**Six-axis robot arm for scanning and tool work**

**Who needs it and why**
- Metalworking plants that measure large parts in the cell and then work on them with heavier tools.
- The plant runs the robot and repairs it with its own fitters. A stopped robot stops the cell.

**Product**
- A floor-standing six-axis industrial robot arm on its own pedestal, delivered with a blue-light scanner.
- 400 a year.

**Performance**
- Payload 60 kg, its centre up to 150 mm ahead of the tool face.
- Reach 2,033 mm from the base axis to the wrist centre.
- The arm can face any direction around its base, with no blind sector.
- Wrist tilt at least 100° each way.
- At least 90°/s on the three main axes and 220°/s on the three wrist axes.
- Repeatability 0.1 mm.

**Size and mass**
- Standing area at most 1.4 × 1.4 m.
- Robot's foot at least 250 mm above the floor, clear of washing water and swarf.
- At most 1,200 kg in all.

**Fits to**
- Tools: ISO 9409-1-100-6-M8.
- Scanner: projector 116 × 190 × 70 mm, 1.5 kg, and two cameras of 0.22 kg. The cameras' sight lines cross on the beam 325 mm ahead of its lens.
- Controller cabinet, standing apart: 400 V three-phase supply, six motor outputs, 24 V, RS-485.
- Fork-lift tines of 150 × 60 mm.

**Safety**
- ISO 10218-1.
- The arm holds its pose when power fails.
- If control fails at full speed and load, the three main axes are stopped at the ends of their travel.

**Environment and upkeep**
- Metal dust and splashed water.
- The wrist can be exchanged on site with hand tools within four hours.
- Drive parts that need replacing at set intervals can be changed without taking the arm off its base.
- After a drive or the wrist is exchanged, the axes find their zero again without measuring the cell.

# The design

**What 60 kg at full stretch asks**

The links are 350 mm out to the shoulder, 850 mm to the elbow, then 820 mm forward and 145 mm up to the wrist: 350 + 850 + √(820² + 145²) = 2,033 mm. The tool face is 170 mm beyond the wrist centre, so the load's centre is 320 mm from it.

I estimate the link arm at 85 kg, the forearm with its motors at 115 kg and the wrist at 35 kg. The shoulder then holds 9.81 × (60 × 2.00 + 35 × 1.70 + 115 × 0.85 + 85 × 0.40) ≈ 3,050 N m. This moment decides the layout.

**Where the weight goes**

| Choice | Taken | Alternative, and why it loses |
|---|---|---|
| Wrist motors | Behind the elbow, driving through concentric shafts | At the wrist, 16.5 kg of motors adds about 190 N m at the shoulder and brings motor cables through the turning wrist |
| Shoulder | Motor and reducer alone | A spring balancer allows a smaller motor, but 3,050 N m is within the 3,400 N m rating and the balancer is one more thing to repair |
| Forearm | Aluminium | A casting of some 40 kg would weigh 106 kg in iron, add about 550 N m and pass the rating |
| Base stop | One that trails along a slot | The same stop fixed leaves 2 × (180 − 49) = 262° of travel |

**Torque, axis by axis**

The rating is the lesser of the reducer's own and motor torque × ratio × 0.8. Peak is 2.5 times that.

| Axis | Need, N m | Motor, N m × ratio | Reducer, N m | Rated, N m |
|---|---|---|---|---|
| A1 base | 3,600 for 0.5 s to full speed | 27 × 159 | 4,900 | 3,400 (peak 8,500) |
| A2 shoulder | 3,050 | 27 × 159 | 4,900 | 3,400 |
| A3 elbow | 980 | 18 × 141 | 1,600 | 1,600 |
| A4 roll | 200 | 4 × 93 | 412 | 295 |
| A5 tilt | 200 | 4 × 82 | 245 | 245 |
| A6 flange | none with a centred load | 4 × 81 | 245 | 245 |

The cycloidal reducers carry their own output bearings, so they are also the joints. Twelve M16 screws on a 190 mm circle hold each main output. At 100 kN each and friction of 0.15 they carry 12 × 100 × 0.15 × 0.095 = 17 kN m, twice the peak.

**Three shafts through one forearm**

A 30 mm tube drives A4. Inside it a 20 mm tube drives A5, and inside that a 12 mm shaft drives A6. The A6 shaft is 932 mm long and turns at 322 × 81 / 6 = 4,350 rpm. Held only at its ends it would whirl at about 1,700 rpm, so a slit guide ring near the middle steadies it; the longer span then whirls at about 6,100 rpm. The A5 tube has a ring as well.

In the wrist, ground spiral mitre gears turn the drive sideways, and two toothed belts take it to the tilt axis. The gears run in oil and the belts run dry under a side cover. Play ahead of a reducer is divided by its ratio: 0.05 mm at the gears' 25 mm pitch radius is 7 minutes of arc, or less than 0.1 after A5's ratio of 82. With 0.02 mm of play in each of three splines it comes to about 0.45, or 0.02 mm at the tool face.

**A wrist that comes off whole**

The wrist sits on a 136 mm spigot and a dowel in the forearm's nose, held by twelve M6 studs. Their nuts are in the open gap in front of the wrist's root, where a spanner reaches them from outside. At 2.5 times the static moment of 536 N m, the most loaded stud sees 1,340 / (12 × 0.087 / 2) = 2.6 kN, against 10 kN of preload. The shafts stay in the forearm, and the new wrist finds their splines one after another.

Each axis has a gauge seat facing a V notch on the next link. A probe finds the notch, and so the zero.

**Stopping a runaway**

The base must turn a full circle. A dog on the column pushes a block along a curved slot, 55° each way, which gives ±185° of working travel.

Solid polyurethane pads take 5 J/cm³ at half their height. With the load 150 mm out, each axis at full speed and its motor switched off:

- A1: ½ × 708 × 2.23² + 260 for the rotor = 2,020 J. The pad takes 429 cm³ × 5 = 2,140 J.
- A2: ½ × 444 × 1.78² + 164 for the rotor + 434 for gravity = 1,300 J. The pad takes 283 × 5 = 1,420 J.
- A3: ½ × 112 × 2.23² + 150 for the rotor + 178 for gravity = 610 J. The pad takes 125 × 5 = 620 J.

The A2 pad is 70 × 56 mm for this. One of 60 × 56 mm would hold 241 cm³ and take 1,200 J of 1,300 J, about 100 J too little. Even with the load's centre drawn back to the wrist centre it would only just do, at about 1,170 J. The pad gains its volume in section and not in height, since a longer crush lets gravity add more.

A1 has 6 % in hand, A2 9 % and A3 2 %, which errors in the estimated masses could use up. Before release all three pads must be sized with weighed parts, and the lugs behind them checked for the pads' force.

**Pieces, materials, processes**

At 400 a year, patterns and cores pay for the hollow links. Castings generally get 2° of draft and 3 mm of stock on milled faces.

| Pieces | Material | Process |
|---|---|---|
| Base frame, column, link arm | Ductile iron | Sand-cast round cores, milled, drilled in jigs |
| Forearm, wrist fork, tilt housing, belt cover, junction box and lid | Aluminium A356 | Sand-cast, milled |
| Wrist root, tilt hub, gear cap, bearing carrier | Aluminium 6061-T6 | Turned |
| Scanner mount | Aluminium 6061-T6 | Milled; its adapter and camera spacers turned |
| Drive shafts, gear spindles | 42CrMo4 | Sawn or turned, splined or keyed, hardened where a seal runs |
| Pulleys, bearing sleeves, eccentrics | C45 | Turned; pulleys broached and grooved |
| Tool flange; trailing stop | 42CrMo4 | Turned; milled |
| Pedestal, fork-lift pockets | S235 | Laser-cut and sawn, welded |
| Hatches and covers, 4 mm | S235 | Laser-cut |
| Drum and skirt, 2 mm | DC01 | Laser-cut, rolled |
| Gaskets | NBR; foam | Laser-cut |

The pedestal's top is faced after welding, because welding would pull it out of flat.

Motors, reducers, bearings, mitre gears, belts, seals, buffers and cable fittings are bought.

**Cables past two big joints**

One motor plug and one data plug enter at the rear of the base. Inside the drum the cables form a loop round A1. Over A3 they lie loose in a fabric sleeve: 139° of twist each way over 1.8 m is 77° a metre. The wrist has no wiring of its own. A board in a box on the base reads all six motors' position sensors and reports over RS-485.

**Building and repairing it**

1. Weld, face and anchor the pedestal.
2. Join column, A1 reducer and base, and bolt them down; add the motors and the link arm.
3. Build up the forearm with its motors and belts, and mount it; slide in the shafts.
4. Build and run the wrist on the bench, then fit it.
5. Lay the cables through the open hatches, put the slit foam rings round them and close the hatches on these.
6. Fill with oil, set the zeros and mount the scanner.

The rear belts are reached through a 52 × 100 mm hand hole once the A6 motor and its bearing carrier are drawn off. The wrist belts are under the side cover.

**Check against the brief**

| Target | Verdict |
|---|---|
| 60 kg, 150 mm out | Met on torque, using estimated masses; A2 has about 10 % in hand. The reducers' bearings under the tilting load are to be tested |
| Reach 2,033 mm | Met |
| No blind sector | Met: 370° |
| Tilt 100° | Met: 119° each way |
| Speeds | Designed for 102°/s or more on main axes and 245°/s on wrist axes; to be tested |
| Repeatability 0.1 mm | To be tested |
| Standing area | Met: 1,228 × 1,250 mm |
| Foot height 250 mm | Met: 300 mm |
| Mass 1,200 kg | Met by estimate: 665 + 344 + 6 = 1,015 kg |
| Tool face, scanner, cabinet | Met by layout: standard pattern; 400 V, RS-485; the sight lines cross on the beam, 325 mm ahead of the lens. A spacer of (70 − 44) / 2 = 13 mm under each camera brings them onto the beam's middle, which they would otherwise pass by as much. The scanner is to be tested |
| Fork-lift tines | Met in size: pockets 208 × 88 mm inside; balance to be tested |
| ISO 10218-1 | To be tested |
| Pose held without power | A spring-closed brake in every motor; to be tested |
| Mechanical stops | A1, A2 and A3 within their pads by estimate, but so narrowly that weighed parts must confirm it |
| Dust and water | To be tested; foam rings seal the link arm's split hatches to their rims, and the test must show what still enters round the moving cables, at the seams between the halves and through the arm's drain holes |
| Wrist exchange in four hours | To be tested |
| Interval parts changed in place | Possible by layout for the four belts; the wrist belts must be eased off pulleys that are bonded on, which is to be tested. The A1 reducer comes out only with the arm lifted off, so its life must be worked out to show whether it is an interval part |
| Zero found again | Gauges on all six axes; to be tested |

Other weak spots:

- A4 and A6 have no mechanical stop. The controller must keep them from winding up the scanner's cable, and must keep the elbow from folding fully with the scanner on.
- With a tilt buffer crushed to half its height, the hand passes a bearing sleeve by only about 2 mm. The tolerances of the fork, the sleeve and the tilt housing must be added up against this gap before release.
- The column's hub and the forearm's reducer ring are thick and freeze late. The first castings should be sectioned there.

design.py (build123d, millimetres) builds the pieces and their assembly, and ends with product, the parts list, where each made piece names the folder of its shop programs. Its other words: bodies: what moves as one, the first standing still; joins: how the copies of a body hold; joints: a tree, each at 0 in the pose drawn; stops: copies that meet at the end of a range; couples: gears, screws, belts and cables; followers: pushed along until they touch; order: each copy with the way it comes from, and how far; show: about six seconds of the product at work; stands: false if it is held, hung or bolted down; mounted: what a wall, door or bench holds; pushed: stays until it is moved on; yearly: how many are made in a year; spec: the ratings, loads, sizes and flows of such a product; drives: what moves each axis; tools: tool points with their payload; harnesses: wires and cables with their ends, holds and runs, cut to length. Part 1 of 5:

FILE: design.py
"""Six-axis industrial robot, 60 kg payload and 2033 mm reach, on a welded pedestal, with a blue-light scanner.

In each link's own frame x points forward, y to the motor side, and z up (with the arm stretched level).
"""
import functools
import math
from collections import namedtuple

from build123d import *


X, Y, Z = Vector(1, 0, 0), Vector(0, 1, 0), Vector(0, 0, 1)
Seat = namedtuple("Seat", "at out d height lead", defaults=[0])  # a round machined face or bore: its floor, the way out, and where its lead-in lies
Holes = namedtuple("Holes", "spots out d depth kind sink fine", defaults=["drill", None, None])  # kind: drill, tap, ream, tap through, ream through; sink: a counterbore (d, depth); fine: a fine pitch
Turned = namedtuple("Turned", "outside inside edge grooves recesses cone", defaults=[(), 0.5, (), (), None])  # steps, outer and inner grooves (d, from, to) along z; the edges' chamfer; a lead-in (rise, length) at the start
Reducer = namedtuple("Reducer", "flange_d flange_t body_d back front carrier_d out bore pcd count screw spots carrier_screw")
Motor = namedtuple("Motor", "square corner_d flange_t body cover cap pilot_d pilot_h pcd screw hole shaft_d shaft_l key_w")
Spline = namedtuple("Spline", "d module teeth relief bar")


def polar(r, angle):
    return r * math.cos(math.radians(angle)), r * math.sin(math.radians(angle))


def circle_of(pcd, count, start=0.0):
    return tuple(polar(pcd / 2, start + 360 * k / count) for k in range(count))


def facing(at, out):
    """The plane at a point that looks along out."""
    return Plane(at, x_dir=Y if abs(out.Y) < 1e-9 < abs(out.X) else X if abs(out.X) < 1e-9 else Z, z_dir=out)


def spread(at, out, spots):
    """A flat pattern laid on that plane, and the way out."""
    return [facing(at, out).from_local_coords(spot) for spot in spots], out


# ---- Axes
A2_OUT, A2_UP, LINK_L, A4_UP, FOREARM_L, FLANGE_L = 350, 815, 850, 145, 820, 170
POSE = {"A1": -9, "A2": -52, "A3": 72, "A4": -28, "A5": 86, "A6": 35}
RANGE = {"A1": (-185, 185), "A2": (-135, 35), "A3": (-120, 158), "A4": (-350, 350), "A5": (-119, 119), "A6": (-350, 350)}
SPEED = {"A1": 128, "A2": 102, "A3": 128, "A4": 260, "A5": 245, "A6": 322}
RATIO = {"A1": 159, "A2": 159, "A3": 141, "A4": 93, "A5": 82, "A6": 81}  # A5 has the reducer of A6, but its case turns, which adds one
MASTER = {"A1": -50, "A2": -90, "A3": 90, "A4": 0, "A5": 0, "A6": 0}  # where each axis's gauge stands over its notch

# ---- Shop standards
PITCH = {3: 0.5, 4: 0.7, 5: 0.8, 6: 1, 8: 1.25, 10: 1.5, 12: 1.75, 16: 2, 20: 2.5, 25: 1.5}
CLEAR = {3: 3.4, 4: 4.5, 5: 5.5, 6: 6.6, 8: 9, 10: 11, 12: 13.5, 16: 17.5, 20: 22}
DRAFT, STOCK, LEAD_IN, SLIP, SPIGOT_PLAY, TIGHT, BOND = 2, 3, 0.8, 0.04, 0.1, 0.012, 0.03

# ---- Mastering: a probe screwed on the gauge cartridge pushes its feeler across the gap, and finds the floor of the notch on the next link
GAUGE_L, SHORT_GAUGE_L, GAUGE_GAP, FEELER = 14, 8, 4, (3, 2.4, 30)  # the feeler ends in a point of 60 degrees, 0.2 across, which sinks 1.4 into the notch of 90
NOTCH_D, NOTCH_L, NOTCH_DEPTH = 8, 12, 1.5
NOTCH_PIN = Turned(((NOTCH_D + TIGHT, -NOTCH_L, 0),), (), 0.3)
HOLDER_L, HOLDER_W, HOLDER_END, HOLDER_SCREWS = 54, 26, 8, [(-40, -7), (-40, 7)]  # carries the gauges of A4 and A6 across their joints
HOLDER_HOLES = {"screws": Holes(*spread((0, 0, SHORT_GAUGE_L), Z, HOLDER_SCREWS), CLEAR[5], SHORT_GAUGE_L), "gauge": Holes([Z * SHORT_GAUGE_L], Z, 8, SHORT_GAUGE_L, "tap through")}


def notch_hole(top, out, proud):
    """The press fit for a notch pin whose top stands so far proud."""
    return Holes([Vector(top) - out * proud], out, NOTCH_D - 0.03, NOTCH_L - proud, "ream")


THREE_GROUPS = tuple(polar(40, 120 * k + a) for k in range(3) for a in (-20, 0, 20)) + tuple(polar(24, 120 * k + a) for k in range(3) for a in (-18, 18))
THREE_PAIRS = tuple(polar(48, 120 * k + 60 + a) for k in range(3) for a in (-16, 16))
MAIN_REDUCER = Reducer(325, 25, 284, 50, 72, 253, 85, 46, 304, 16, 12, circle_of(190, 12, 15), 16)
ELBOW_REDUCER = Reducer(238, 22, 202, 44, 49, 179, 60, 46, 220, 12, 10, circle_of(126, 10, 18), 12)
ROLL_REDUCER = Reducer(159, 18, 132, 25, 34, 118, 44, 42, 146, 12, 6, THREE_PAIRS, 10)
ROLL_STEP, ROLL_TAIL, ROLL_DOWEL = (122, 9), 12, (48, 10, 24)  # its spigot's step, its input's seal track, and its output's dowel (radius, d, length)
HAND_REDUCER = Reducer(133, 14, 100, 18, 15, 94, 24, 22, 120, 12, 5, THREE_GROUPS, 6)
MAIN_MOTOR = Motor(192, 250, 16, 205, 268, 285, 180, 4, 215, 12, 14, 32, 58, 10)  # IEC 60072 flange FF215
ELBOW_MOTOR = MAIN_MOTOR._replace(body=170, cover=228, cap=245)
WRIST_MOTOR = Motor(88, 118, 9, 135, 184, 190, 80, 3, 100, 6, 9, 19, 40, 6)  # IEC 60072 flange FF100, with wide holes for belt drives
SEAL_W, O_CORD, O_GROOVE, O_AT = 8, 2, (2.7, 1.6), -6
MOTOR_RING, HUB_RING = 185, 70  # face seals under a main motor and under a reducer's output, squeezed by a fifth
MOTOR_BORE, BELT_SHIFT = MAIN_MOTOR.pilot_d + SPIGOT_PLAY, 1.5  # the A4 and A5 motors shift so far each way, to take their belts and to tension them
SOCKET_UP, SOCKET_OUT = 26, 24
MOTOR_WASHER = (6.4, 12, 3)  # thick enough to bridge the wide holes
MAIN_SPAN, ELBOW_SPAN = 130, 162  # from a motor's face to its reducer's
B3202, B6005, B6805, B6811, B6908 = (15, 35, 15.9), (25, 47, 12), (25, 37, 7), (55, 72, 9), (40, 62, 12)
SHAFT_SEAL, SPINDLE_SEAL, INPUT_SEAL, TRUNNION_SEAL = (12, 19, 5), (25, 35, 4), (42, 55, 7), (55, 63, 5)  # lip seals: shaft, bore, width
CLIP_25, CLIP_40 = (23.9, 28.6, 1.2), (37.5, 45, 1.75)  # DIN 471: groove, outside, thickness
CHIP_ROOM = 2.65


def chip_room(start, d=20.6):
    """The groove in a bore in which a blind spline or keyway runs out."""
    return d, start, start + CHIP_ROOM


def clip_groove(clip, start):
    return clip[0], start, start + clip[2] + 0.1


def ring_groove(bore, middle):
    """The groove for an O-ring on a spigot that goes into this bore."""
    return bore - 2 * O_GROOVE[1], middle - O_GROOVE[0] / 2, middle + O_GROOVE[0] / 2


def ring_seat(at, out, bore):
    """The recess in a face for an O-ring, which the oil presses against its wall."""
    return Seat(Vector(at) - out * O_GROOVE[1], out, bore + 2 * O_CORD, 5)


# ---- Pedestal
FLOOR_W, FLOOR_D, PLATE_T, TOP_W, LEG_W, LEG_WALL, LEG_R, LEG_H, LEG_AT = 1200, 1250, 20, 680, 180, 8, 12, 258, 244
TOP_T = 25 - STOCK  # the top is faced flat after welding
BASE_Z = PLATE_T + LEG_H + TOP_T
TOP_OPENING = 250  # the A1 drain plug and carrier screws are reached through it
FLOOR_TAB = (-135, 246, 28)  # the tab at the plate's left edge: its middle, length and width; as thick as the plate
CORNERS = ((1, 1), (-1, 1), (-1, -1), (1, -1))
ANCHORS, ANCHOR_D, ANCHOR_L = [(520 * u, 400 * v) for u, v in CORNERS], 16, 60  # the studs go on 125 deep into resin in the floor

# ---- Base frame and drum
FOOT_R, FOOT_T, LOBE_R = (312, 296), 32, 33
FOOT_RELIEF_D = 540
FOOT_SLOT = (280, 225)  # the relief comes out under both flanks: its width, and where it leaves the round
FOOT_LOBES = (39.5, 140.5, 219.5, 320.5)
FOOT_BOLTS = [polar(315, a + b) for a in FOOT_LOBES for b in (-5.5, 5.5)]  # each pair stands over a leg's hollow
FOOT_PINS, FOOT_PIN_D, FOOT_PIN_L = [polar(320, a) for a in FOOT_LOBES[::2]], 16, 50  # a round pin and a flat-sided one
DRUM_R, DRUM_T, DRUM_Z, SKIRT_Z, DRUM_ARC, SKIRT_ARC = 270, 2, (36, 322), (325, 477), (0.25, 154), (0.25, 179.75)
A1_SEAT_Z = 425
NECK_TOP = A1_SEAT_Z - MAIN_REDUCER.out
NECK_R, NECK_WALL, NECK_PLATE, PILOT_DEPTH, KERB_H = (152, 140), 16, 30, 8, 20
PANEL_R, PANEL_ARC, PANEL_X, PANEL_W = 254, 33, -278, 226
PILLAR_R, PILLAR_ARC, PILLAR_TOP = 260, 7, 284
DATA_WINDOW, POWER_WINDOW = (194, 150, 36), (118, 150, 50)  # height of the middle, width, height
TURRET_PAD, SHOULDER_PAD, ELBOW_PAD, PAD_PLATE, PAD_SCREWS = (60, 72, 108), (70, 56, 80), (50, 50, 58), 4, (-12, 12)  # along the radius, along the axis, and the height with the steel plate
# A1 passes half a turn each way: a buffer on the column's dog shoves the trailing stop along its slot, and is squeezed when the stop's tongue meets the end
STOP_R, STOP_SLOT, STOP_PLAY, STOP_TONGUE, STOP_X, STOP_L, STOP_H = 190, 20, 0.4, 12, (164, 208), 100, 66
SHELF_R, SHELF_T, SHELF_ARC, DOG_LEAD, DOG_AT, DOG_R, DOG_RIB_R = 220, 45, 88, 49, (186, 39), 266, 204
STOP_SWING = RANGE["A1"][1] + 1 - 180 + DOG_LEAD
KEEPER, KEEPER_PLAY, KEEPER_SCREWS = (36, 100, 12), 1, [polar(STOP_R, a) for a in (-10, 10)]
LOOP_R, LOOP_Z, LOOP_START, LOOP_END, LOOP_CLAMP_UP, CLAMP_UP = (200, 240), (58, 410), 245, 249, 28, 36  # the cable loop round A1, which bends on four diameters
DRUM_SCREWS = [(a, z) for a in (4, 151) for z in (90, 270)]  # angle and height
SKIRT_SCREWS = [(a, 434) for a in (4, 82, 176)]
BOX_W, BOX_H, BOX_D, BOX_WALL, BOX_Z, BOX_R, LID_D, GASKET_T, GASKET_GAP = 224, 146, 64, 5, 247, 14, 18, 2, 1.6
BOX_SCREWS, LID_SCREWS = [(97 * u, 30 * v) for u, v in CORNERS], [(101 * u, 62 * v) for u, v in CORNERS]
BOARD_W, BOARD_H, BOARD_T, BOARD_UP, BOARD_SHIFT = 170, 100, 1.6, 50, 12
BOARD_SCREWS = [(u, v) for u in (-80, 0, 80) for v in (-45, 45)]
MODULE_PITCH = 21  # from axis to axis on the board and in the motor inlet
MODULES = [MODULE_PITCH * (k - 2.5) for k in range(6)]
PLUG_ROW, DATA_PLUG, GLAND_ROW, RESOLVER_CABLE_D = -33, (-73, 4), -53, 6
RESOLVER_PINS, DATA_PINS = ("EXC{}_P", "SIN{}_P", "COS{}_P", "PT{}", "EXC{}_N", "SIN{}_N", "COS{}_N", "PT_RETURN"), ("+24V", "GND", "RS485_A", "RS485_B")
SERVO_OF = dict(zip(RANGE, (MAIN_MOTOR, MAIN_MOTOR, ELBOW_MOTOR, *[WRIST_MOTOR] * 3)))
POWER_CABLES = {MAIN_MOTOR: (4, 1.5, 14.5, 16), ELBOW_MOTOR: (1.5, 1.5, 12, 10), WRIST_MOTOR: (0.75, 0.5, 9.5, 3)}  # mm2 of the motor's and the brake's cores, diameter, rated amps
INLET_SIZE, INLET_SCREWS, SCREEN_RAIL = (190, 76, 26), [(86 * u, 29 * v) for u, v in CORNERS], (126, 36, 8)  # the rail's length, its distance behind the modules, and its width
DRUM_HOLE = 7
LOOP_D, CONDUIT_D, ARM_SLEEVE_D = 40, 47, 30  # the cable set round A1, over A2, and from there to the forearm
POST_AT, POST_BAR, POST_Z, POST_SCREWS = Vector(PANEL_X + 11, -117), (22, 12), (282, 474), (292, 312)  # the post that carries A1's notch up to the column's disc
POST_FACE = POST_AT.Y + POST_BAR[1] / 2
POST_HOLES = {"screws": Holes([Vector(0, -POST_BAR[1] / 2, z) for z in POST_SCREWS], -Y, CLEAR[6], POST_BAR[1]), "notch": notch_hole((0, 0, POST_Z[1] + 2), Z, 2)}
TOP_HOLES = {"bolts": Holes(*spread((0, 0, TOP_T), Z, FOOT_BOLTS), 20, TOP_T, "tap through"), "pins": Holes(*spread((0, 0, TOP_T), Z, FOOT_PINS), FOOT_PIN_D - 0.02, TOP_T, "ream through"),
             "vents": Holes(*spread((0, 0, TOP_T), Z, [(305 * u, 305 * v) for u, v in CORNERS]), 12, TOP_T)}
BOARD_POSTS = [(x, y + BOARD_SHIFT) for x, y in BOARD_SCREWS]
BOX_SEATS = [Seat((x, y, BOARD_UP), -Z, 14, 4) for x, y in BOARD_POSTS]
BOX_HOLES = {"screws": Holes(*spread((0, 0, BOX_D - BOX_WALL), -Z, BOX_SCREWS), CLEAR[6], BOX_WALL), "lid": Holes(*spread((0, 0, 0), -Z, LID_SCREWS), 6, 14, "tap"),
             "board": Holes([Vector(x, y, BOARD_UP) for x, y in BOARD_POSTS], -Z, 3, 8, "tap"), "glands": Holes([Vector(x, GLAND_ROW, BOX_D) for x in MODULES], Z, 12, BOX_WALL, "tap through", fine=1.5),
             "socket": Holes([Vector(-BOX_W / 2, 0, 24)], -X, 25, BOX_WALL + 9, "tap through", (32, 2.5))}
LID_HOLES = {"screws": Holes(*spread((0, 0, LID_D), Z, LID_SCREWS), CLEAR[6], LID_D, sink=(11, 6.5))}
TRAILING_HOLES = {"keeper": Holes([Vector(x, y, -SHELF_T - KEEPER_PLAY) for x, y in KEEPER_SCREWS], -Z, 12, 22, "tap")}
BASE_SEATS = [Seat((0, 0, 0), -Z, 720, 10), Seat((0, 0, NECK_TOP + PILOT_DEPTH), Z, 2 * SHELF_R + 8, 10), Seat((0, 0, NECK_TOP), Z, MAIN_REDUCER.carrier_d, 20, PILOT_DEPTH), ring_seat((0, 0, NECK_TOP), Z, HUB_RING)]
SHELF_TOP = NECK_TOP + PILOT_DEPTH
BASE_HOLES = {
    "foot": Holes(*spread((0, 0, FOOT_T), Z, FOOT_BOLTS), CLEAR[20], FOOT_T, sink=(42, 5)),
    "pins": Holes(*spread((0, 0, FOOT_T), Z, FOOT_PINS), FOOT_PIN_D + 0.03, FOOT_T, "ream through"),
    "carrier": Holes(*spread((0, 0, NECK_TOP - NECK_PLATE), -Z, MAIN_REDUCER.spots), CLEAR[16], NECK_PLATE, sink=(32, 2)),
    "drain": Holes([Vector(0, 0, NECK_TOP - NECK_PLATE)], -Z, 16, NECK_PLATE, "tap through", (32, 2)),
    "clamp": Holes([Vector(*polar(LOOP_R[0], LOOP_START), FOOT_T)], Z, 8, FOOT_T - STOCK, "tap through", (22, 2)),
    "earth": Holes([Vector(*polar(215, 140), FOOT_T)], Z, 8, FOOT_T - STOCK, "tap through", (22, 2)),
    "box": Holes(*spread((PANEL_X, 0, BOX_Z), -X, BOX_SCREWS), 6, 14, "tap"),
    "inlet": Holes(*spread((PANEL_X, 0, POWER_WINDOW[0]), -X, INLET_SCREWS), 5, 12, "tap"),
    "post": Holes([Vector(POST_AT.X, POST_FACE, z) for z in POST_SCREWS], -Y, 6, 15, "tap"),
    **{f"drum {side * a} {z}": Holes([Vector(*polar(DRUM_R, side * a), z)], Vector(*polar(1, side * a)), 6, 22, "tap through") for side in (1, -1) for a, z in DRUM_SCREWS},
}

# ---- Rotating column
DISC_R, DISC_Z, DISC_T, HUB_R, DOME_R, RIM_T, COLUMN_WALL, MOTOR_WALL, CHAMBER_D = 322, 480, 11, 194, 160, 9, 10, 32, 278
A1_MOTOR_Z = A1_SEAT_Z + MAIN_SPAN
COLUMN_FAR, COLUMN_NEAR, CROWN_X, CROWN_R, COLUMN_EDGE, MOUTH_R = -58, 204, 60, 2300, 16, 139
A2_SEAT_Y = -30
A2_MOTOR_Y = A2_SEAT_Y + MAIN_SPAN
COLUMN_MID = [(A2_OUT, A2_UP, 179), (110, 620, 250), (-128, 400, 60), (62, 440, 60)]  # side outline at y = 0, as circles (x, z, r)
COLUMN_SIDE = [(A2_OUT, A2_UP, 164), (120, 620, 240), (-116, 400, 56), (36, 448, 50)]  # and on the motor side
BAY, BAY_R = 126, 40  # the A1 motor's bay reaches so far forward and to the side
MOTOR_CABLE_HOLE, CORE_HOLE, RISER_HOLE = (68, 660, 46), (205, 600, 70), (226, 215, 58)
FRONT_HOLE, SIDE_BOSS = ((323, 45, 572), -52, 100), ((268, 186, 618), 40, 12)  # the opening under the shoulder: middle, the way it looks, d; the low boss beside it
RATING_AT, RATING_PLATE = (120, 205, 582), (100, 56, 0.8)
PLINTH = (-25, 192, 270, 96, 60)  # x, y, length, width, height
POCKET_Y, POCKET_BOLTS, POCKET_BOSS, POCKET_PAD_R = 206, [(0, 578), (0, 638), (-112, 578)], (44, 40), 26
POCKET_WEB = (182, 200, 26)  # the web on the disc for the far pocket: its two faces, and how far it reaches round the bolts
SIDE_TOOLING = [(-26, 680), (-48, 655), (-48, 690), (-72, 695), (-76, 665), (-84, 640)]  # clamping holes behind the pocket plate
POCKET_TUBE, POCKET_AT = (220, 100, 6, 9, 250), (-22, 670)
POCKET_PLATE, POCKET_PLATE_T = [(12, 566, 12), (12, 650, 12), (-34, 714, 10), (-230, 714, 10), (-230, 620, 10), (-150, 566, 12)], 12
A2_STOP_R, A2_STOP_Y, A2_LUG_R, A2_LUG_ARC = 215, -89, 248, 12  # the link's lug is a sector that reaches so many degrees each way
BUFFER_LUG = ((-37, 0), (37, 0), (37, 12), (-37, 60))  # the wedge behind a buffer: outward, and back from its foot; thin outside, where the A1 motor passes
A2_BUFFERS = [(-RANGE["A2"][1] - 1 - A2_LUG_ARC, -1), (-RANGE["A2"][0] + 1 + A2_LUG_ARC, 1)]  # the angle at which the link's lug meets each, and the side
A2_GAUGE, A2_NOTCH_R, A2_NOTCH_Y = 250, 178, -78  # the gauge's angle on the column
CLAMP_BOSS = (70, -185, DISC_Z + 92)


def about_y(r, angle, y=0):
    x, z = polar(r, angle)
    return Vector(x, y, z)


def on_dog(x, y, side):
    """A point or direction of the column's dog, given in the trailing stop's frame as they meet on that side."""
    return Vector(x, -side * y).rotate(Axis.Z, 180 + side * DOG_LEAD)


def buffer_foot(centre, radius, angle, side, back):
    """Where a buffer stands that a lug meets at this angle about y, and the way it points."""
    along, across = Vector(*polar(1, angle)), Vector(*polar(side, angle + 90))
    at = along * radius + across * back
    return Vector(centre) + Vector(at.X, 0, at.Y), Vector(-across.X, 0, -across.Y)


def pad_holes(feet, name="buffer", axis=Y):
    return {f"{name} {k}": Holes([at + out.cross(axis) * u for u in PAD_SCREWS], out, 6, 10, "tap") for k, (at, out) in enumerate(feet)}


SHOULDER_FEET = [buffer_foot((A2_OUT, A2_STOP_Y, A2_UP), A2_STOP_R, a, side, SHOULDER_PAD[2]) for a, side in A2_BUFFERS]
COLUMN_SEATS = [
    Seat((0, 0, A1_SEAT_Z), -Z, 2 * HUB_R + 12, 10), Seat((0, 0, A1_SEAT_Z + 54), -Z, MAIN_REDUCER.body_d, 60, 54), Seat((0, 0, A1_MOTOR_Z + 4), -Z, MOTOR_BORE, 40),
    Seat((A2_OUT, COLUMN_FAR + 2, A2_UP), -Y, 362, 8), Seat((A2_OUT, A2_SEAT_Y, A2_UP), -Y, MAIN_REDUCER.flange_d + 4, 40), Seat((A2_OUT, A2_SEAT_Y + 54, A2_UP), -Y, MAIN_REDUCER.body_d, 60, 54),
    Seat((A2_OUT, A2_MOTOR_Y - MOTOR_WALL - 1, A2_UP), Y, MOTOR_BORE, 40, MOTOR_WALL + 1 - O_GROOVE[1]), ring_seat((A2_OUT, A2_MOTOR_Y, A2_UP), Y, MOTOR_RING),
    *[Seat((x, side * POCKET_Y, z), Y * side, POCKET_BOSS[0] + 6, 10) for side in (1, -1) for x, z in POCKET_BOLTS]]
DOG_FACE = STOP_L / 2 + TURRET_PAD[2]
TURRET_FEET = [(on_dog(DOG_AT[0], DOG_FACE, side) + Z * (SHELF_TOP + DOG_AT[1]), on_dog(0, -1, side)) for side in (1, -1)]
CABLE_SEAT = Seat((*polar(*RISER_HOLE[:2]), DISC_Z + 20), -Z, RISER_HOLE[2], 26)  # the cables rise through the disc
A1_MOTOR_SEAT, A2_MOTOR_SEAT = Seat((0, 0, A1_MOTOR_Z), Z, MAIN_MOTOR.corner_d + 8, 6), Seat((A2_OUT, A2_MOTOR_Y, A2_UP), Y, MAIN_MOTOR.corner_d + 6, 6)
A1_RING_SEAT = ring_seat(A1_MOTOR_SEAT.at, Z, MOTOR_RING)
COLUMN_HOLES = {
    "A1 case": Holes(*spread((0, 0, A1_SEAT_Z), -Z, circle_of(MAIN_REDUCER.pcd, MAIN_REDUCER.count, 180 / MAIN_REDUCER.count)), 12, 24, "tap"),
    "A2 case": Holes(*spread((A2_OUT, A2_SEAT_Y, A2_UP), -Y, circle_of(MAIN_REDUCER.pcd, MAIN_REDUCER.count, 180 / MAIN_REDUCER.count)), 12, 24, "tap"),
    "A1 motor": Holes(*spread((0, 0, A1_MOTOR_Z), Z, circle_of(MAIN_MOTOR.pcd, 4, 45)), 12, 22, "tap"),
    "A2 motor": Holes(*spread((A2_OUT, A2_MOTOR_Y, A2_UP), Y, circle_of(MAIN_MOTOR.pcd, 4, 45)), 12, 22, "tap"),
    **{f"pocket {side}": Holes([Vector(x, side * POCKET_Y, z) for x, z in POCKET_BOLTS], Y * side, 16, POCKET_BOSS[1] - STOCK, "tap through") for side in (1, -1)},
    **pad_holes(TURRET_FEET, "dog", Z),
    "loop": Holes([Vector(*polar(LOOP_R[1], LOOP_END), LOOP_Z[1] + LOOP_CLAMP_UP - 2)], -Z, 8, 16, "tap", (24, 2)),
    "clamp": Holes([Vector(CLAMP_BOSS)], Z, 8, 16, "tap"),
    "oil": Holes([Vector(0, y, A1_MOTOR_Z) for y in (-116, 116)], Z, 10, MOTOR_WALL, "tap through"),  # filler and vent
    "earth": Holes([Vector(-114, y, A1_MOTOR_Z) for y in (18, -18)], Z, 8, 14, "tap"),
    "A2 oil": Holes([Vector(A2_OUT, A2_MOTOR_Y, A2_UP + z) for z in (-116, 116)], Y, 10, MOTOR_WALL, "tap through"),
    "gauge": Holes([POST_AT.rotate(Axis.Z, MASTER["A1"]) + Z * (DISC_Z + GAUGE_L)], Z, 8, GAUGE_L, "tap through"),
    "A2 gauge": Holes([Vector(A2_OUT, 0, A2_UP) + about_y(A2_NOTCH_R + GAUGE_GAP + GAUGE_L, A2_GAUGE, A2_NOTCH_Y)], about_y(1, A2_GAUGE), 8, GAUGE_L, "tap through"),
    "tooling": Holes([Vector(*polar(304, a), DISC_Z + DISC_T + 1) for a in (60, 190, 210, 230, 250, 295, 315, 335)], Z, 6.8, DISC_T + 1),
    "side tooling": Holes([Vector(x, COLUMN_NEAR - 3, z) for x, z in SIDE_TOOLING], Y, 6.8, COLUMN_WALL + 6),
    **pad_holes(SHOULDER_FEET),
    **{f"skirt {half + a}": Holes([Vector(*polar(DRUM_R, half + a), z)], Vector(*polar(1, half + a)), 6, RIM_T + 1, "tap" if abs(half + a - 180) < 10 else "tap through") for half in (0, 180) for a, z in SKIRT_SCREWS},
}

# ---- Link arm
LINK_NEAR, LINK_PART, LINK_FAR, LINK_R, WAIST_R, LINK_EDGE, LINK_WALL = -120, -200, -285, (160, 116), (3800, 16000), 34, 8
COLLAR_Y, COLLAR_R = -61, 174
A3_SEAT_Y = -75
A2_FACE_Y, A3_FACE_Y = A2_SEAT_Y - MAIN_REDUCER.out, A3_SEAT_Y - ELBOW_REDUCER.out
HUB_T, HATCH_Y, HATCH_D, HATCH_RIM, HATCH_T, GLAND_HOLE = (26, 22), -288, (224, 152), 18, 4, 66
HATCH_SEAM = 0.4  # each hatch is two halves that close round the cable set, which turns freely in the upper one
A3_STOP_R, A3_STOP_Y, A3_LUG, A3_BLOCK_Y, A3_NOTCH_R = 148, -117, (50, 32), -141, 155
HOLLOW_Y, HOLLOW_R = -146, (196, 280)  # the link's face falls away round the elbow's hub, where A3's buffers pass
A3_BUFFERS = [(180 + RANGE["A3"][0] - 1, -1), (180 + RANGE["A3"][1] + 1, 1)]
A3_BLOCK = sum(RANGE["A3"]) / 2  # the angle of the forearm's stop block, which carries both buffers and the notch
ELBOW_FEET = [buffer_foot((0, A3_STOP_Y, 0), A3_STOP_R, a, side, A3_LUG[1] / 2 + ELBOW_PAD[2]) for a, side in A3_BUFFERS]
LINK_SEATS = [
    Seat((0, COLLAR_Y - 11, 0), Y, MAIN_REDUCER.flange_d + 6, 20), Seat((0, A2_FACE_Y + PILOT_DEPTH, 0), Y, MAIN_REDUCER.body_d + 8, 60), Seat((0, A2_FACE_Y, 0), Y, MAIN_REDUCER.carrier_d, 20, PILOT_DEPTH),
    Seat((LINK_L, A3_FACE_Y + PILOT_DEPTH, 0), Y, ELBOW_REDUCER.body_d + 6, 20), Seat((LINK_L, A3_FACE_Y, 0), Y, ELBOW_REDUCER.carrier_d, 20, PILOT_DEPTH),
    ring_seat((0, A2_FACE_Y, 0), Y, HUB_RING), ring_seat((LINK_L, A3_FACE_Y, 0), Y, HUB_RING),
    *[Seat((x, HATCH_Y, 0), -Y, d + 2 * HATCH_RIM + 10, 10) for x, d in zip((0, LINK_L), HATCH_D)]]
HATCH_SCREWS, LINK_TOOLING = [circle_of(d + HATCH_RIM, 6) for d in HATCH_D], [(672, -50), (262, 70)]
EYE_AT, EYE_PAD, EYE_BORE, EYE_UP = Vector(600, LINK_PART, -128), 10, 40, 39  # the ring that the scanner cable slides through
LINK_NUB_AT, LINK_NUB, LINK_NUB_FLARE = (-10, LINK_PART, -150), (34, 40), 4  # the cast nub on the lower hub
LINK_RIBS, RINGS_X, RING_BORE, RING_UP = (300, 560), (260, 600), 46, 84  # a ring beside each rib keeps the cables off the iron and lets them turn
LINK_HOLES = {
    "A2": Holes(*spread((0, A2_FACE_Y - HUB_T[0], 0), -Y, MAIN_REDUCER.spots), CLEAR[16], HUB_T[0], sink=(27, 2)),
    "A3": Holes(*spread((LINK_L, A3_FACE_Y - HUB_T[1], 0), -Y, ELBOW_REDUCER.spots), CLEAR[12], HUB_T[1], sink=(21, 2)),
    "lower hatch": Holes(*spread((0, HATCH_Y, 0), -Y, HATCH_SCREWS[0]), 6, 10, "tap"),
    "upper hatch": Holes(*spread((LINK_L, HATCH_Y, 0), -Y, HATCH_SCREWS[1]), 6, 10, "tap"),
    "oil": Holes([Vector(LINK_L, A3_FACE_Y - HUB_T[1], 0)], -Y, 16, HUB_T[1], "tap through", (27, 2)),  # A3 is filled to this level
    "blank": Holes([Vector(x, y, z) for (x, z), y in zip(LINK_TOOLING, (HOLLOW_Y, LINK_NEAR))], Y, 10, LINK_WALL, "tap through"),
    "notch": notch_hole(about_y(A2_NOTCH_R, A2_GAUGE + MASTER["A2"], A2_NOTCH_Y), about_y(1, A2_GAUGE + MASTER["A2"]), A2_NOTCH_R - COLLAR_R),
    "gauge": Holes([X * LINK_L + about_y(A3_NOTCH_R, A3_BLOCK - MASTER["A3"], A3_BLOCK_Y - 1 - GAUGE_GAP - GAUGE_L)], -Y, 8, GAUGE_L, "tap through"),
    "clips": Holes([Vector(x, LINK_FAR, z) for x, z in ((470, -70), (190, -86))], -Y, 8, LINK_WALL, "tap through"),
    "rings": Holes([Vector(x, LINK_FAR, 0) for x in RINGS_X], -Y, CLEAR[8], LINK_WALL),
    "earth": Holes([about_y(58, a, A2_FACE_Y - HUB_T[0]) for a in (-60, 60)], -Y, 8, 15, "tap", (21, 2)),
    "eye": Holes([EYE_AT], -Z, 8, EYE_PAD + 2, "tap through"),
    "drain": Holes([Vector(x, LINK_FAR, z) for x, z in LINK_TOOLING], -Y, 6.8, LINK_WALL),
}

# ---- Forearm
NOSE_X, NOSE_R, NOSE_L, FOREARM_HALF, FOREARM_WALL = 434, 94, 46, 90, 11
FOREARM_ROWS = [  # x, far y, near y, bottom, top, corner radii: near top, far top, far bottom, near bottom
    (-290, -54, 54, -88, 222, 24, 24, 14, 14), (-220, -58, 58, -90, 230, 34, 34, 16, 16), (-165, -80, 80, -94, 233, 50, 50, 24, 24),
    (-120, -90, 90, -120, 234, 56, 56, 28, 28), (-65, -90, 90, -156, 235, 56, 56, 28, 28), (0, -90, 90, -169, 236, 56, 56, 28, 28),
    (65, -90, 90, -157, 237, 56, 56, 28, 28), (120, -90, 90, -122, 238, 56, 56, 28, 28), (180, -90, 90, -72, 238, 56, 56, 28, 28),
    (245, -90, 90, -14, 238, 56, 56, 30, 30), (310, -90, 90, 42, 237, 58, 58, 44, 44), (355, -90, 90, 54, 236, 68, 68, 66, 66), (392, -89, 89, 56, 234, 86, 86, 86, 86)]
LOBE_ROWS = [  # the belt case behind the elbow
    (-262, -86, 118, 70, 230, 16, 30, 30, 16), (-190, -88, 122, 70, 238, 16, 36, 30, 16), (-150, -86, 122, 118, 236, 16, 40, 30, 16),
    (-108, -70, 120, 168, 230, 16, 30, 20, 16), (-65, -50, 100, 176, 224, 18, 20, 16, 16), (-20, -40, 72, 178, 216, 18, 16, 16, 14)]
TUNNEL, PLUG_AT, PLUG_D = (222, 78, 70), (-212, 120, 150), 48
NUB_AT, NUB = (-262, 102, 150), (26, 16)  # the cast nub behind the plug
TUNNEL_PLATE_D, TUNNEL_SCREWS = 112, circle_of(98, 4, 45)
A3_MOTOR_Y, A3_MOTOR_TURN, A3_MOTOR_FACE = A3_SEAT_Y + ELBOW_SPAN, 153, (218, 40)  # the milled face shows as a rim round the flange: its side and its corners
MOTOR_STEP = 92.5
WRIST_MOTORS = {"A4": (-228, 0, A4_UP - 2 * MOTOR_STEP), "A5": (-258, 0, A4_UP - MOTOR_STEP), "A6": (-285, 0, A4_UP)}
REAR_WALL, BULKHEAD, CARRIER_END = 14, (-181, -147), -238
WINDOW_AT, WINDOW, WINDOW_R, WINDOW_RIM, WINDOW_SCREWS = (-216, -FOREARM_HALF - 1, 72), (52, 100), 12, 12, [(29 * u, 53 * v) for u, v in CORNERS]  # the hand hole for the rear belts
FOAM_T, FOAM_GAP = 3, 2  # its cover's gasket, free and squeezed: closed-cell EPDM, soft enough not to bow the cover
POSTS, POST_D, POST_TOP, HOSE_D, HOSE_AT = (165, -215), 24, 258, 26, (-36, 16)
POST_RIB = (72, 218, 8)  # where the rib runs out (y, z), and its thickness
CLAMP_SPOTS = [(150, 120), (-52, 146)]
TIE_RODS = [(side * y, A4_UP + z) for y, z in ((39, 25), (8, 57)) for side in (1, -1)]  # (y, z) of the rods that hold it on end while its ends are machined
ARM_EARTH, A3_DRAIN = Vector(-130, 85, 58), Vector(0, 0, min(row[3] for row in FOREARM_ROWS))
ROOT_SEAT_X, ROOT_END, ROOT_SPIGOT = 452, 481, (136, 18)
# The whole wrist slides onto studs in the nose; their nuts lie in the open gap before the root, where a spanner reaches them from outside
ROOT_STUDS, ROOT_STUD, ROOT_WASHER, ROOT_DOWEL = circle_of(174, 12, 15), (6, 12, 55), (6.4, 12, 1.6), (81, 6, 16)  # a stud's thread, set end and free length; the dowel's radius, d and length
ROOT_D, ROOT_FLAT, ROOT_WALL, A4_GAUGE_X = 186, 90, 8, 500  # its rear wall closes A4's oil room, and its flat takes the gauge holder
FOREARM_SEATS = [
    Seat((0, A3_SEAT_Y, 0), -Y, ELBOW_REDUCER.flange_d + 4, 40), Seat((0, A3_SEAT_Y + 47, 0), -Y, ELBOW_REDUCER.body_d, 50, 47),
    Seat((0, A3_MOTOR_Y - MOTOR_WALL - 1, 0), Y, MOTOR_BORE, 40, MOTOR_WALL + 1 - O_GROOVE[1]), ring_seat((0, A3_MOTOR_Y, 0), Y, MOTOR_RING),
    Seat(PLUG_AT, Y, PLUG_D + 12, 10), Seat(Vector(PLUG_AT) - Y * 16, Y, PLUG_D, 20, 16),
    Seat((NOSE_X, 0, A4_UP), X, 2 * NOSE_R + 10, 10), Seat((NOSE_X - 20, 0, A4_UP), X, ROOT_SPIGOT[0], 28, 20),
    *[Seat(Vector(WRIST_MOTORS[a]) + X * (REAR_WALL + 1), -X, WRIST_MOTOR.pilot_d + 2 * BELT_SHIFT, 20) for a in ("A4", "A5")],
    Seat(Vector(WRIST_MOTORS["A6"]) + X * 8, -X, WRIST_MOTOR.pilot_d + SPIGOT_PLAY, 20), Seat(Vector(WRIST_MOTORS["A6"]) + X * 32, -X, 72, 30),
    Seat((BULKHEAD[0] + 2 * B6908[2], 0, A4_UP), -X, B6908[1] + BOND, 30), Seat((BULKHEAD[1] - 5, 0, A4_UP), -X, B6908[1] - 6, 8), Seat(ARM_EARTH, Y, 22, 8)]
FOREARM_HOLES = {
    "case": Holes(*spread((0, A3_SEAT_Y, 0), -Y, circle_of(ELBOW_REDUCER.pcd, ELBOW_REDUCER.count, 180 / ELBOW_REDUCER.count)), 10, 26, "tap"),
    "motor": Holes(*spread((0, A3_MOTOR_Y, 0), Y, circle_of(MAIN_MOTOR.pcd, 4, 45 - A3_MOTOR_TURN)), 12, 24, "tap"),
    "nose": Holes(*spread((NOSE_X, 0, A4_UP), X, ROOT_STUDS), ROOT_STUD[0], ROOT_STUD[1] + 2, "tap"),
    "dowel": Holes([Vector(NOSE_X, ROOT_DOWEL[0], A4_UP)], X, ROOT_DOWEL[1] - 0.02, ROOT_DOWEL[2] / 2, "ream"),
    **{axis: Holes(*spread(at, -X, circle_of(WRIST_MOTOR.pcd, 4, 45)), 6, REAR_WALL + 1, "tap" if axis == "A6" else "tap through") for axis, at in WRIST_MOTORS.items()},
    "clamps": Holes([Vector(x, FOREARM_HALF, z) for x, z in CLAMP_SPOTS], Y, 8, FOREARM_WALL + 1, "tap through"),
    "far clamps": Holes([Vector(x, -FOREARM_HALF, z) for x, z in CLAMP_SPOTS], -Y, 8, FOREARM_WALL + 1, "tap through"),  # closed after machining by plugs set in thread sealant
    **{f"tooling {side}": Holes([Vector(-274, 55 * side, 192)], Y * side, 6.8, 55) for side in (1, -1)},
    "tie rods": Holes([Vector(WRIST_MOTORS["A6"][0], *spot) for spot in TIE_RODS], -X, 8, 30, "tap through"),
    "bulkhead": Holes([Vector(BULKHEAD[1], *spot) for spot in TIE_RODS], X, 6.8, BULKHEAD[1] - BULKHEAD[0]),
    "tunnel": Holes(*spread((TUNNEL[0], -FOREARM_HALF, TUNNEL[1]), -Y, TUNNEL_SCREWS), 6, 2 * FOREARM_WALL, "tap through"),
    "earth": Holes([ARM_EARTH], Y, 8, FOREARM_WALL, "tap through"),
    "drain": Holes([A3_DRAIN], -Z, 10, 15, "tap"), "oil way": Holes([A3_DRAIN], -Z, 8.5, 76),
    "posts": Holes([Vector(x, 0, POST_TOP) for x in POSTS], Z, 8, 16, "tap"),
    "window": Holes(*spread(WINDOW_AT, -Y, WINDOW_SCREWS), 6, 12, "tap"),
    "notch": notch_hole(about_y(A3_NOTCH_R, A3_BLOCK, A3_BLOCK_Y - 1), -Y, 1),
    **pad_holes(ELBOW_FEET),
}
ROOT_SEAT, ROOT_FLOOR = ROOT_SEAT_X - NOSE_X, ROOT_WALL - ROOT_SPIGOT[1]
WRIST_ROOT = Turned(((ROOT_SPIGOT[0] - SPIGOT_PLAY, -ROOT_SPIGOT[1], 0), (ROOT_D, 0, ROOT_END - NOSE_X)),
                    ((INPUT_SEAL[1] - 5, -ROOT_SPIGOT[1], ROOT_FLOOR - INPUT_SEAL[2]), (INPUT_SEAL[1], ROOT_FLOOR - INPUT_SEAL[2], ROOT_FLOOR), (ROLL_STEP[0] + 4, ROOT_FLOOR, ROOT_SEAT - ROLL_STEP[1]),
                     (ROLL_REDUCER.body_d, ROOT_SEAT - ROLL_STEP[1], ROOT_SEAT), (ROLL_REDUCER.flange_d + 2, ROOT_SEAT, ROOT_END - NOSE_X)), 0.4)
ROOT_HOLES = {
    "case": Holes(*spread((0, 0, ROOT_SEAT), Z, circle_of(ROLL_REDUCER.pcd, ROLL_REDUCER.count, 180 / ROLL_REDUCER.count)), ROLL_REDUCER.screw, ROOT_SEAT, "tap through"),
    "studs": Holes(*spread((0, 0, ROOT_END - NOSE_X), Z, ROOT_STUDS), CLEAR[ROOT_STUD[0]], ROOT_END - NOSE_X),
    "dowel": Holes([X * ROOT_DOWEL[0]], -Z, ROOT_DOWEL[1] + 0.03, ROOT_DOWEL[2] / 2 + 1, "ream"),
    "holder": Holes([Vector(-ROOT_FLAT, v, A4_GAUGE_X - NOSE_X + u) for u, v in HOLDER_SCREWS], -X, 5, 10, "tap through"),
    **{f"plug {side}": Holes([Vector(0, side * ROOT_D / 2, 8)], Y * side, 10, 12, "tap") for side in (1, -1)},  # filler and drain
    **{f"oil way {side}": Holes([Vector(0, side * ROOT_D / 2, 8)], Y * side, 4, 30) for side in (1, -1)},
}

# ---- Wrist drive: ground spiral mitre gears (z from the apex) in oil, dry HTD 5M belts, and splined shafts
MITRE_MODULE, MITRE_TEETH, MITRE_SPIRAL, MITRE_TIP, MITRE_ROOT, MITRE_BORE, MITRE_FRONT, MITRE_BACK = 2, 25, 35, 0.85, 1.04, 22, 20, 29
MITRE_FACE, MITRE_TIGHT = 9, 0.02  # the rim is 5.1 over the keyway, 1.35 tooth depths; the press fit alone holds five times the peak of 9.4 N m
MITRE_PLAY, SPLINE_PLAY = 0.05, 0.02
SHORT_SLEEVE, LONG_SLEEVE, SLEEVE_D, SLEEVE_FLANGE, SLEEVE_FLANGE_T, SLEEVE_RING = 58, 83, 55, 76, 5, 10
SHIM_T = 0.5  # under each sleeve's flange, picked from 0.3 to 0.7 to set the mesh
SLEEVE_SCREWS, LONG_SLEEVE_SCREWS = circle_of(66, 4, 45), circle_of(66, 4)
SLEEVE_FLATS = 62  # across the short sleeve's flange: the tilt housing swings past these flats as it squeezes a buffer
SPINDLE_FRONT, BEARING_AT, SEAL_AT, COLLAR_D = MITRE_FRONT - 2, MITRE_BACK + 1.5, 42, 28.5
SPLINE_10, SPLINE_20, SPLINE_30 = Spline(10.5, 0.5, 19, 7, 12), Spline(20, 0.8, 23, 9, 20), Spline(30, 1, 28, 11, 30)
PILOT_10, PILOT_20 = 8.6, 16.5  # the bores for the broaches
# A shaft that goes blind through a seal is centred by the bore before it, so that its spline passes under the lip, which then climbs a cone onto a hardened, ground track
GUIDE_BORE, END_CONE, LIP_CONE, TRACK_D, TRACK_SPARE = 12.7, (0.4, 1), (1, 3), 11.9, 5
PULLEY_TEETH, BELT_PITCH, BELT_CORD, BELT_W, BELT_T, RIM_D, RIM_W = 32, 5, 0.57, 15, 1.7, 56, 1.5
GROOVE_R, GROOVE_DEPTH, GROOVE_FLARE, GROOVE_TIP = 1.6, 2.2, 7, 0.5  # ISO 13050 H5M
PULLEY_D, PULLEY_W = round(PULLEY_TEETH * BELT_PITCH / math.pi - 2 * BELT_CORD, 1), BELT_W + 2 * RIM_W
CROSS_X = {"A5": -255, "A6": -170}  # belts 680-5M and 510-5M, which have 10 of slack until their idlers go in
BELT_AT = {"A6": LONG_SLEEVE + 1, "A5": LONG_SLEEVE + 22}  # from the wrist's middle plane
REAR_BELT_X = {"A4": BULKHEAD[0] - 1 - PULLEY_W, "A5": CARRIER_END}  # belts 530-5M and 345-5M
GEAR_KEY, PULLEY_KEY = (3, 8, 1.8), (5, 16, 3)  # DIN 6885: width, length, depth in the shaft
A5_SEAT_Y, A6_SEAT_X = 55, 110
PULLEY_FLOOR, SPINDLE_FLOOR, TUBE_PLAY = 14, 44.5, 1.5  # the A5 tube floats in greased blind splines, between these floors in its pulley and its spindle
SHAFT_ENDS = {"A4 tube": (REAR_BELT_X["A4"] + 1.5, ROOT_SEAT_X - 0.5), "A5 tube": (CARRIER_END + PULLEY_FLOOR, FOREARM_L + CROSS_X["A5"] - SPINDLE_FLOOR - TUBE_PLAY), "A6 shaft": (-244.6, FOREARM_L + CROSS_X["A6"] + 37),
              "Tilt shaft": (-A5_SEAT_Y, BELT_AT["A5"] + 26), "Flange shaft": (-84, 0)}
SHAFTS = {  # spline, bore, and from each end to the shoulder behind its relief
    "A4 tube": (SPLINE_30, 22, 25, 25), "A5 tube": (SPLINE_20, 14, 22.5, 24), "A6 shaft": (SPLINE_10, 0, 19.5, 19.5), "Tilt shaft": (SPLINE_10, 0, 18.5, 18), "Flange shaft": (SPLINE_10, 0, 19.5, 18.5)}
GUIDED, GUIDE_X, GUIDE_L, GUIDE_NECK = {"A5 tube": "A4 tube", "A6 shaft": "A5 tube"}, 190, 20, 0.8  # a slit ring in a neck steadies each inner shaft in the tube round it, so that none whirls below 6000 rpm
PLUG_BORE, PLUG_FLOOR, END_CAP, END_CAP_X = 14.5, 45, (22, 7), -129
HUB_END = 2.6  # a spindle beyond its circlip groove's near side
SPINDLE_NOSE = (SHAFT_SEAL[1], 14, 14 + SHAFT_SEAL[2])  # holds the seal on the shaft that passes through
TRACKS = {"A6 shaft": (1, FOREARM_L + CROSS_X["A5"] - SPINDLE_NOSE[2] - TRACK_SPARE), "Tilt shaft": (-1, SPINDLE_NOSE[2] + TRACK_SPARE)}  # the end from which each is ground, and how far
SPINDLES = {  # where the circlip sits, the bore, its spline, and where the pulley sits
    "Tube spindle": (SHORT_SLEEVE, (SPINDLE_NOSE, (GUIDE_BORE, SPINDLE_NOSE[2], SPINDLE_FLOOR), (PILOT_20, SPINDLE_FLOOR, SHORT_SLEEVE + HUB_END)), (SPLINE_20, SPINDLE_FLOOR + 1, SHORT_SLEEVE + HUB_END), None),
    "Shaft spindle": (SHORT_SLEEVE, ((PILOT_10, SPINDLE_FRONT, PLUG_FLOOR), (PLUG_BORE, PLUG_FLOOR, SHORT_SLEEVE + HUB_END)), (SPLINE_10, SPINDLE_FRONT, PLUG_FLOOR), None),
    **{f"{axis} cross spindle": (z + PULLEY_W + 1, (), None, z) for axis, z in BELT_AT.items()}}
TILT_CLIP = SPINDLES["A6 cross spindle"][0] + 2 * B6805[2]
SPINDLES["Sleeve spindle"] = (TILT_CLIP, (SPINDLE_NOSE, (GUIDE_BORE, SPINDLE_NOSE[2], BELT_AT["A6"]), (14, BELT_AT["A6"], TILT_CLIP + HUB_END)), None, BELT_AT["A6"])
CROSS_PULLEY = Turned(((COLLAR_D, -1, 0), (RIM_D, 0, RIM_W), (PULLEY_D, RIM_W, PULLEY_W), (COLLAR_D, PULLEY_W, PULLEY_W + 1)), ((25.04, -1, PULLEY_W + 1),), 0.3)
CUP = TILT_CLIP - BELT_AT["A5"]  # the tilt pulley is a cup on two bearings of the sleeve spindle
TILT_PULLEY = Turned(((44, -2, 0), (PULLEY_D, 0, PULLEY_W - RIM_W), (RIM_D, PULLEY_W - RIM_W, PULLEY_W), (22, PULLEY_W, 26)), ((B6805[1] + BOND, -2, CUP), (B6805[1] - 3, CUP, CUP + 3.5), (PILOT_10, CUP + 3.5, 26)), 0.3)
MOTOR_PULLEY = Turned(((32, -12, 0), (RIM_D, 0, RIM_W), (PULLEY_D, RIM_W, PULLEY_W)), ((WRIST_MOTOR.shaft_d + 0.02, -12, PULLEY_W),), 0.3)
JOURNAL = 1 + 2 * B6908[2]  # from a rear pulley's side to its circlip

A4_PULLEY = Turned(((PULLEY_D, 0, PULLEY_W - RIM_W), (RIM_D, PULLEY_W - RIM_W, PULLEY_W), (45, PULLEY_W, PULLEY_W + 1), (B6908[0] - BOND, PULLEY_W + 1, PULLEY_W + JOURNAL + 4)),
                   ((26, 0, 26), (31, 26, PULLEY_W + JOURNAL + 4)), 0.3, [clip_groove(CLIP_40, PULLEY_W + JOURNAL)])
A5_HUB = (38, 26.5)  # its diameter and its end; this pulley's flange is pressed on once the grooves are milled
A5_SPLINE = (SPLINE_20, PULLEY_FLOOR + 1, A5_HUB[1])
A5_PULLEY = Turned(((B6908[0] - BOND, -JOURNAL - 4, -1), (45, -1, 0), (PULLEY_D, 0, PULLEY_W - RIM_W), (A5_HUB[0], PULLEY_W - RIM_W, A5_HUB[1])),
                   ((33, -JOURNAL - 4, PULLEY_FLOOR - 2.5), (14, PULLEY_FLOOR - 2.5, PULLEY_FLOOR), (PILOT_20, PULLEY_FLOOR, A5_HUB[1])), 0.3,
                   [clip_groove(CLIP_40, -JOURNAL - CLIP_40[2] - 0.1)], [chip_room(PULLEY_FLOOR)])
COUPLING_BORE, COUPLING_L = 30, 47  # its keyway is closed all round, and runs out in a groove at the bore's floor
COUPLING = Turned(((32, 0, COUPLING_L),), ((WRIST_MOTOR.shaft_d + 0.02, 0, COUPLING_BORE), (PILOT_10, COUPLING_BORE, COUPLING_L)), recesses=[chip_room(COUPLING_BORE - CHIP_ROOM, 25.5)])
COUPLING_KEYWAY = (0, COUPLING_BORE - 1)
CARRIER_FROM = WRIST_MOTOR.pilot_h + 0.1  # the A6 motor's pilot keeps it in
BEARING_CARRIER = Turned(((WRIST_MOTOR.pilot_d - 0.2, CARRIER_FROM, 8), (72 - SLIP, 8, 46)), ((48, CARRIER_FROM, 12), (B6908[1] - 6, 12, 22), (B6908[1] + BOND, 22, 46)))
PULLEY_SPACER = Turned(((COLLAR_D, 0, BELT_AT["A5"] - BELT_AT["A6"]),), ((25.1, 0, BELT_AT["A5"] - BELT_AT["A6"]),), 0.3)
SET_SCREWS = {"Motor pulley": Holes([Vector(-16, 0, -6)], -X, 5, 6.5, "tap through"), "Coupling": Holes([Vector(-16, 0, 12)], -X, 5, 6.5, "tap through")}
CROSS_KEYWAY, MOTOR_KEYWAY, GEAR_KEYWAY = (PULLEY_KEY[0] + 0.02, 14.8), (WRIST_MOTOR.key_w + 0.02, 12.3), (GEAR_KEY[0] + 0.02, MITRE_BORE / 2 + 1.4)  # DIN 6885

# ---- Wrist fork and tilt housing
FORK_ROWS = [(-330, -80, 80, -80, 80, 77, 77, 77, 77), (-300, -80, 81, -80, 80, 70, 74, 74, 70), (-257, -82, 83, -78, 78, 54, 62, 62, 54), (-210, -86, 87, -73, 73, 42, 48, 48, 42),
             (-160, -91, 101, -72, 72, 28, 42, 42, 28), (-105, -92, 112, -74, 74, 18, 40, 40, 18), (-50, -92, 112, -77, 77, 15, 40, 40, 15), (0, -92, 112, -78, 78, 14, 40, 40, 14)]
TILT_ROWS = [(0, -66, 68, -74, 74, 5, 10, 10, 5), (35, -66, 68, -74, 74, 8, 16, 16, 8), (75, -66, 68, -72, 72, 48, 48, 48, 48), (100, -67, 67, -68, 68, 64, 64, 64, 64), (113, -67, 67, -67, 67, 64.5, 64.5, 64.5, 64.5)]
FORK_FACE_X = ROOT_SEAT_X + ROLL_REDUCER.out - FOREARM_L
GAP_X, GAP_Y, GAP_R = -122, (-70, 81), 10
# A5's buffers stand on gussets in the far corners of the gap, and meet the flanks of a lug on the tilt housing
WRIST_BUFFER, WRIST_BUFFER_STUD, GUSSET_Y, GUSSET_Z = (40, 20), (8, 10), -30, 26
A5_STOP_R, A5_STOP_Y, A5_LUG, A5_LUG_X, A5_LUG_Y = 88, -48.5, 54, (64, 108), -26  # the lug's half width, its ends, and where it leaves the housing
A5_MEETS = RANGE["A5"][1] + 1
A5_CRUSHED, HAND_ROOM = A5_MEETS + 6.5, 138  # the gap's wall is hollowed so far that the hand clears it with a buffer at half its height
CHEEK_FLATS = 140  # across the two flats by which the vises hold the near cheek
SCOOP_ROWS = [(-138, 101, 64), (-215, 70, 52), (-280, 57, 46), (-312, 64, 52)]  # the scoops beside the near cheek: x, the floor's y, the wall's z
ROOM_X, ROOM_R, SLEEVE_BOSS_R, SLEEVE_BOSS_Y = (-302, -142), 62, 33, -58  # the mitre gears' oil room
CASE_R, CASE_ROOM_R, CASE_Y, COVER_H, COVER_WALL = 53, 40, -96, 42, 5  # the belt case on the far side
CASE_FLOOR = -(LONG_SLEEVE - SLEEVE_FLANGE_T)
A5_FACE_Y, A6_FACE_X = A5_SEAT_Y + HAND_REDUCER.out, A6_SEAT_X + HAND_REDUCER.out
HUB_D, HUB_Y, CAP_D, CAP_Y, CAP_BORE, CAP_RING = 112, 100, 76, 78, 46, -4.5
COVER_SCREWS = [(x, z) for x in (-235, -165, -95, -25) for z in (-46, 46)] + [(46, 0), (CROSS_X["A5"] - 46, 0)]
COVER_PINS = [(-60, 46), (-200, -46)]
CAP_SCREWS = circle_of(62, 3, 90)
A5_GAUGE_X, A6_GAUGE_X, HOLDER_PAD_Y, TILT_PLUG = 64, 143, -68, (84, 18)
# Each wrist belt is tensioned from its back by a ball bearing on an eccentric, which is turned by a pin and locked by its screw
IDLER_AT, THROW = {"A5": (-115, -8.8), "A6": (-62, 16.7)}, Vector(-2.5, 0)  # the bearings' middles (x, z), and from there to the screws
IDLER_UP = {axis: BELT_AT[axis] + 1 + CASE_FLOOR for axis in IDLER_AT}
ECCENTRICS = {axis: Turned(((22, 0, up - 1), (19, up - 1, up), (B3202[0] - BOND, up, up + 16)), (), 0.3) for axis, up in IDLER_UP.items()}
ECCENTRIC_HOLES = {axis: {"screw": Holes([THROW + Z * (up + 16)], Z, CLEAR[6], up + 16), "pin": Holes([Z * (up + 16) - THROW * 2], Z, 3, 6, "ream")} for axis, up in IDLER_UP.items()}
REAR_SLEEVE_X, FRONT_SLEEVE_X = CROSS_X["A5"] - SHORT_SLEEVE + SLEEVE_FLANGE_T, CROSS_X["A6"] + SHORT_SLEEVE - SLEEVE_FLANGE_T
FORK_SEATS = [
    Seat((FORK_FACE_X - 4, 0, 0), -X, 170, 8), Seat((FORK_FACE_X, 0, 0), -X, ROLL_REDUCER.carrier_d, 10, 4), Seat((REAR_SLEEVE_X, 0, 0), -X, SLEEVE_FLANGE + 2, 20), Seat((REAR_SLEEVE_X + 24, 0, 0), -X, SLEEVE_D, 30, 24),
    Seat((FRONT_SLEEVE_X, 0, 0), X, SLEEVE_FLANGE + 8, 6), Seat((ROOM_X[1] - 1, 0, 0), X, SLEEVE_D, 34),
    *[Seat((x, y, 0), -Y, SLEEVE_D, y - CASE_FLOOR + 5, y - CASE_FLOOR) for x, y in ((CROSS_X["A5"], -MITRE_BACK), (CROSS_X["A6"], -MITRE_BACK), (0, GAP_Y[0] + 1))],  # in the oil room, bored past the sleeves' noses
    Seat((0, HUB_Y, 0), Y, HUB_D + 2, 20), Seat((0, A5_FACE_Y - 4, 0), Y, HAND_REDUCER.bore + 4, 40, HUB_Y - A5_FACE_Y + 4),
    Seat((CROSS_X["A5"], CAP_Y, 0), Y, CAP_D + 2, 14), Seat((CROSS_X["A5"], 54, 0), Y, CAP_BORE, 30, CAP_Y - 54)]
FORK_HOLES = {
    "access": Holes(*spread((FRONT_SLEEVE_X, 0, 0), X, ROLL_REDUCER.spots), END_CAP[0], FRONT_SLEEVE_X - ROOM_X[1], "ream through"),
    "carrier": Holes(*spread((ROOM_X[0], 0, 0), X, ROLL_REDUCER.spots), 12, ROOM_X[0] - FORK_FACE_X, sink=(20.5, 1)),
    "dowel": Holes([Vector(FORK_FACE_X, ROLL_DOWEL[0], 0)], -X, ROLL_DOWEL[1] - 0.02, ROLL_DOWEL[2] / 2, "ream"),
    "oil": Holes([Vector(FORK_ROWS[3][0], 0, FORK_ROWS[3][4])], Z, 10, FORK_ROWS[3][4] - ROOM_R, "tap through"),  # A4 turns it down to drain
    "notch": notch_hole((A4_GAUGE_X - FOREARM_L, GAUGE_GAP - ROOT_FLAT, 0), -Y, ROOT_FLAT - GAUGE_GAP + FORK_ROWS[0][1]),
    "gauge": Holes([Vector(A5_GAUGE_X, GAP_Y[0] - SHORT_GAUGE_L - 10, 0)], -Y, 8, SHORT_GAUGE_L + 10, "tap through", (16, 10)),
    "rear sleeve": Holes(*spread((REAR_SLEEVE_X, 0, 0), -X, SLEEVE_SCREWS), 4, 9, "tap"),
    "front sleeve": Holes(*spread((FRONT_SLEEVE_X, 0, 0), X, SLEEVE_SCREWS), 4, 9, "tap"),
    **{axis: Holes(*spread((x, CASE_FLOOR, 0), -Y, LONG_SLEEVE_SCREWS), 4, 9, "tap") for axis, x in CROSS_X.items()},
    "trunnion": Holes(*spread((0, CASE_FLOOR, 0), -Y, LONG_SLEEVE_SCREWS), 4, GAP_Y[0] - CASE_FLOOR, "tap through"),
    "idlers": Holes([Vector(x + THROW.X, CASE_FLOOR, z) for x, z in IDLER_AT.values()], -Y, 6, GAP_Y[0] - CASE_FLOOR + 5, "tap through"),
    "cover": Holes(*spread((0, CASE_Y, 0), -Y, COVER_SCREWS), 4, 10, "tap"),
    "pins": Holes(*spread((0, CASE_Y, 0), -Y, COVER_PINS), 3.98, 7, "ream"),
    "hub": Holes(*spread((0, HUB_Y, 0), Y, THREE_GROUPS), CLEAR[6], HUB_Y - A5_FACE_Y),
    "cap": Holes(*spread((CROSS_X["A5"], CAP_Y, 0), Y, CAP_SCREWS), 4, 9, "tap"),
    **{f"buffer {side}": Holes([Vector(A5_STOP_R, A5_STOP_Y, side * (A5_LUG + WRIST_BUFFER[1])).rotate(Axis.Y, -side * A5_MEETS)], about_y(1, side * (A5_MEETS - 90)), WRIST_BUFFER_STUD[0], WRIST_BUFFER_STUD[1] + 2, "tap") for side in (1, -1)},
}
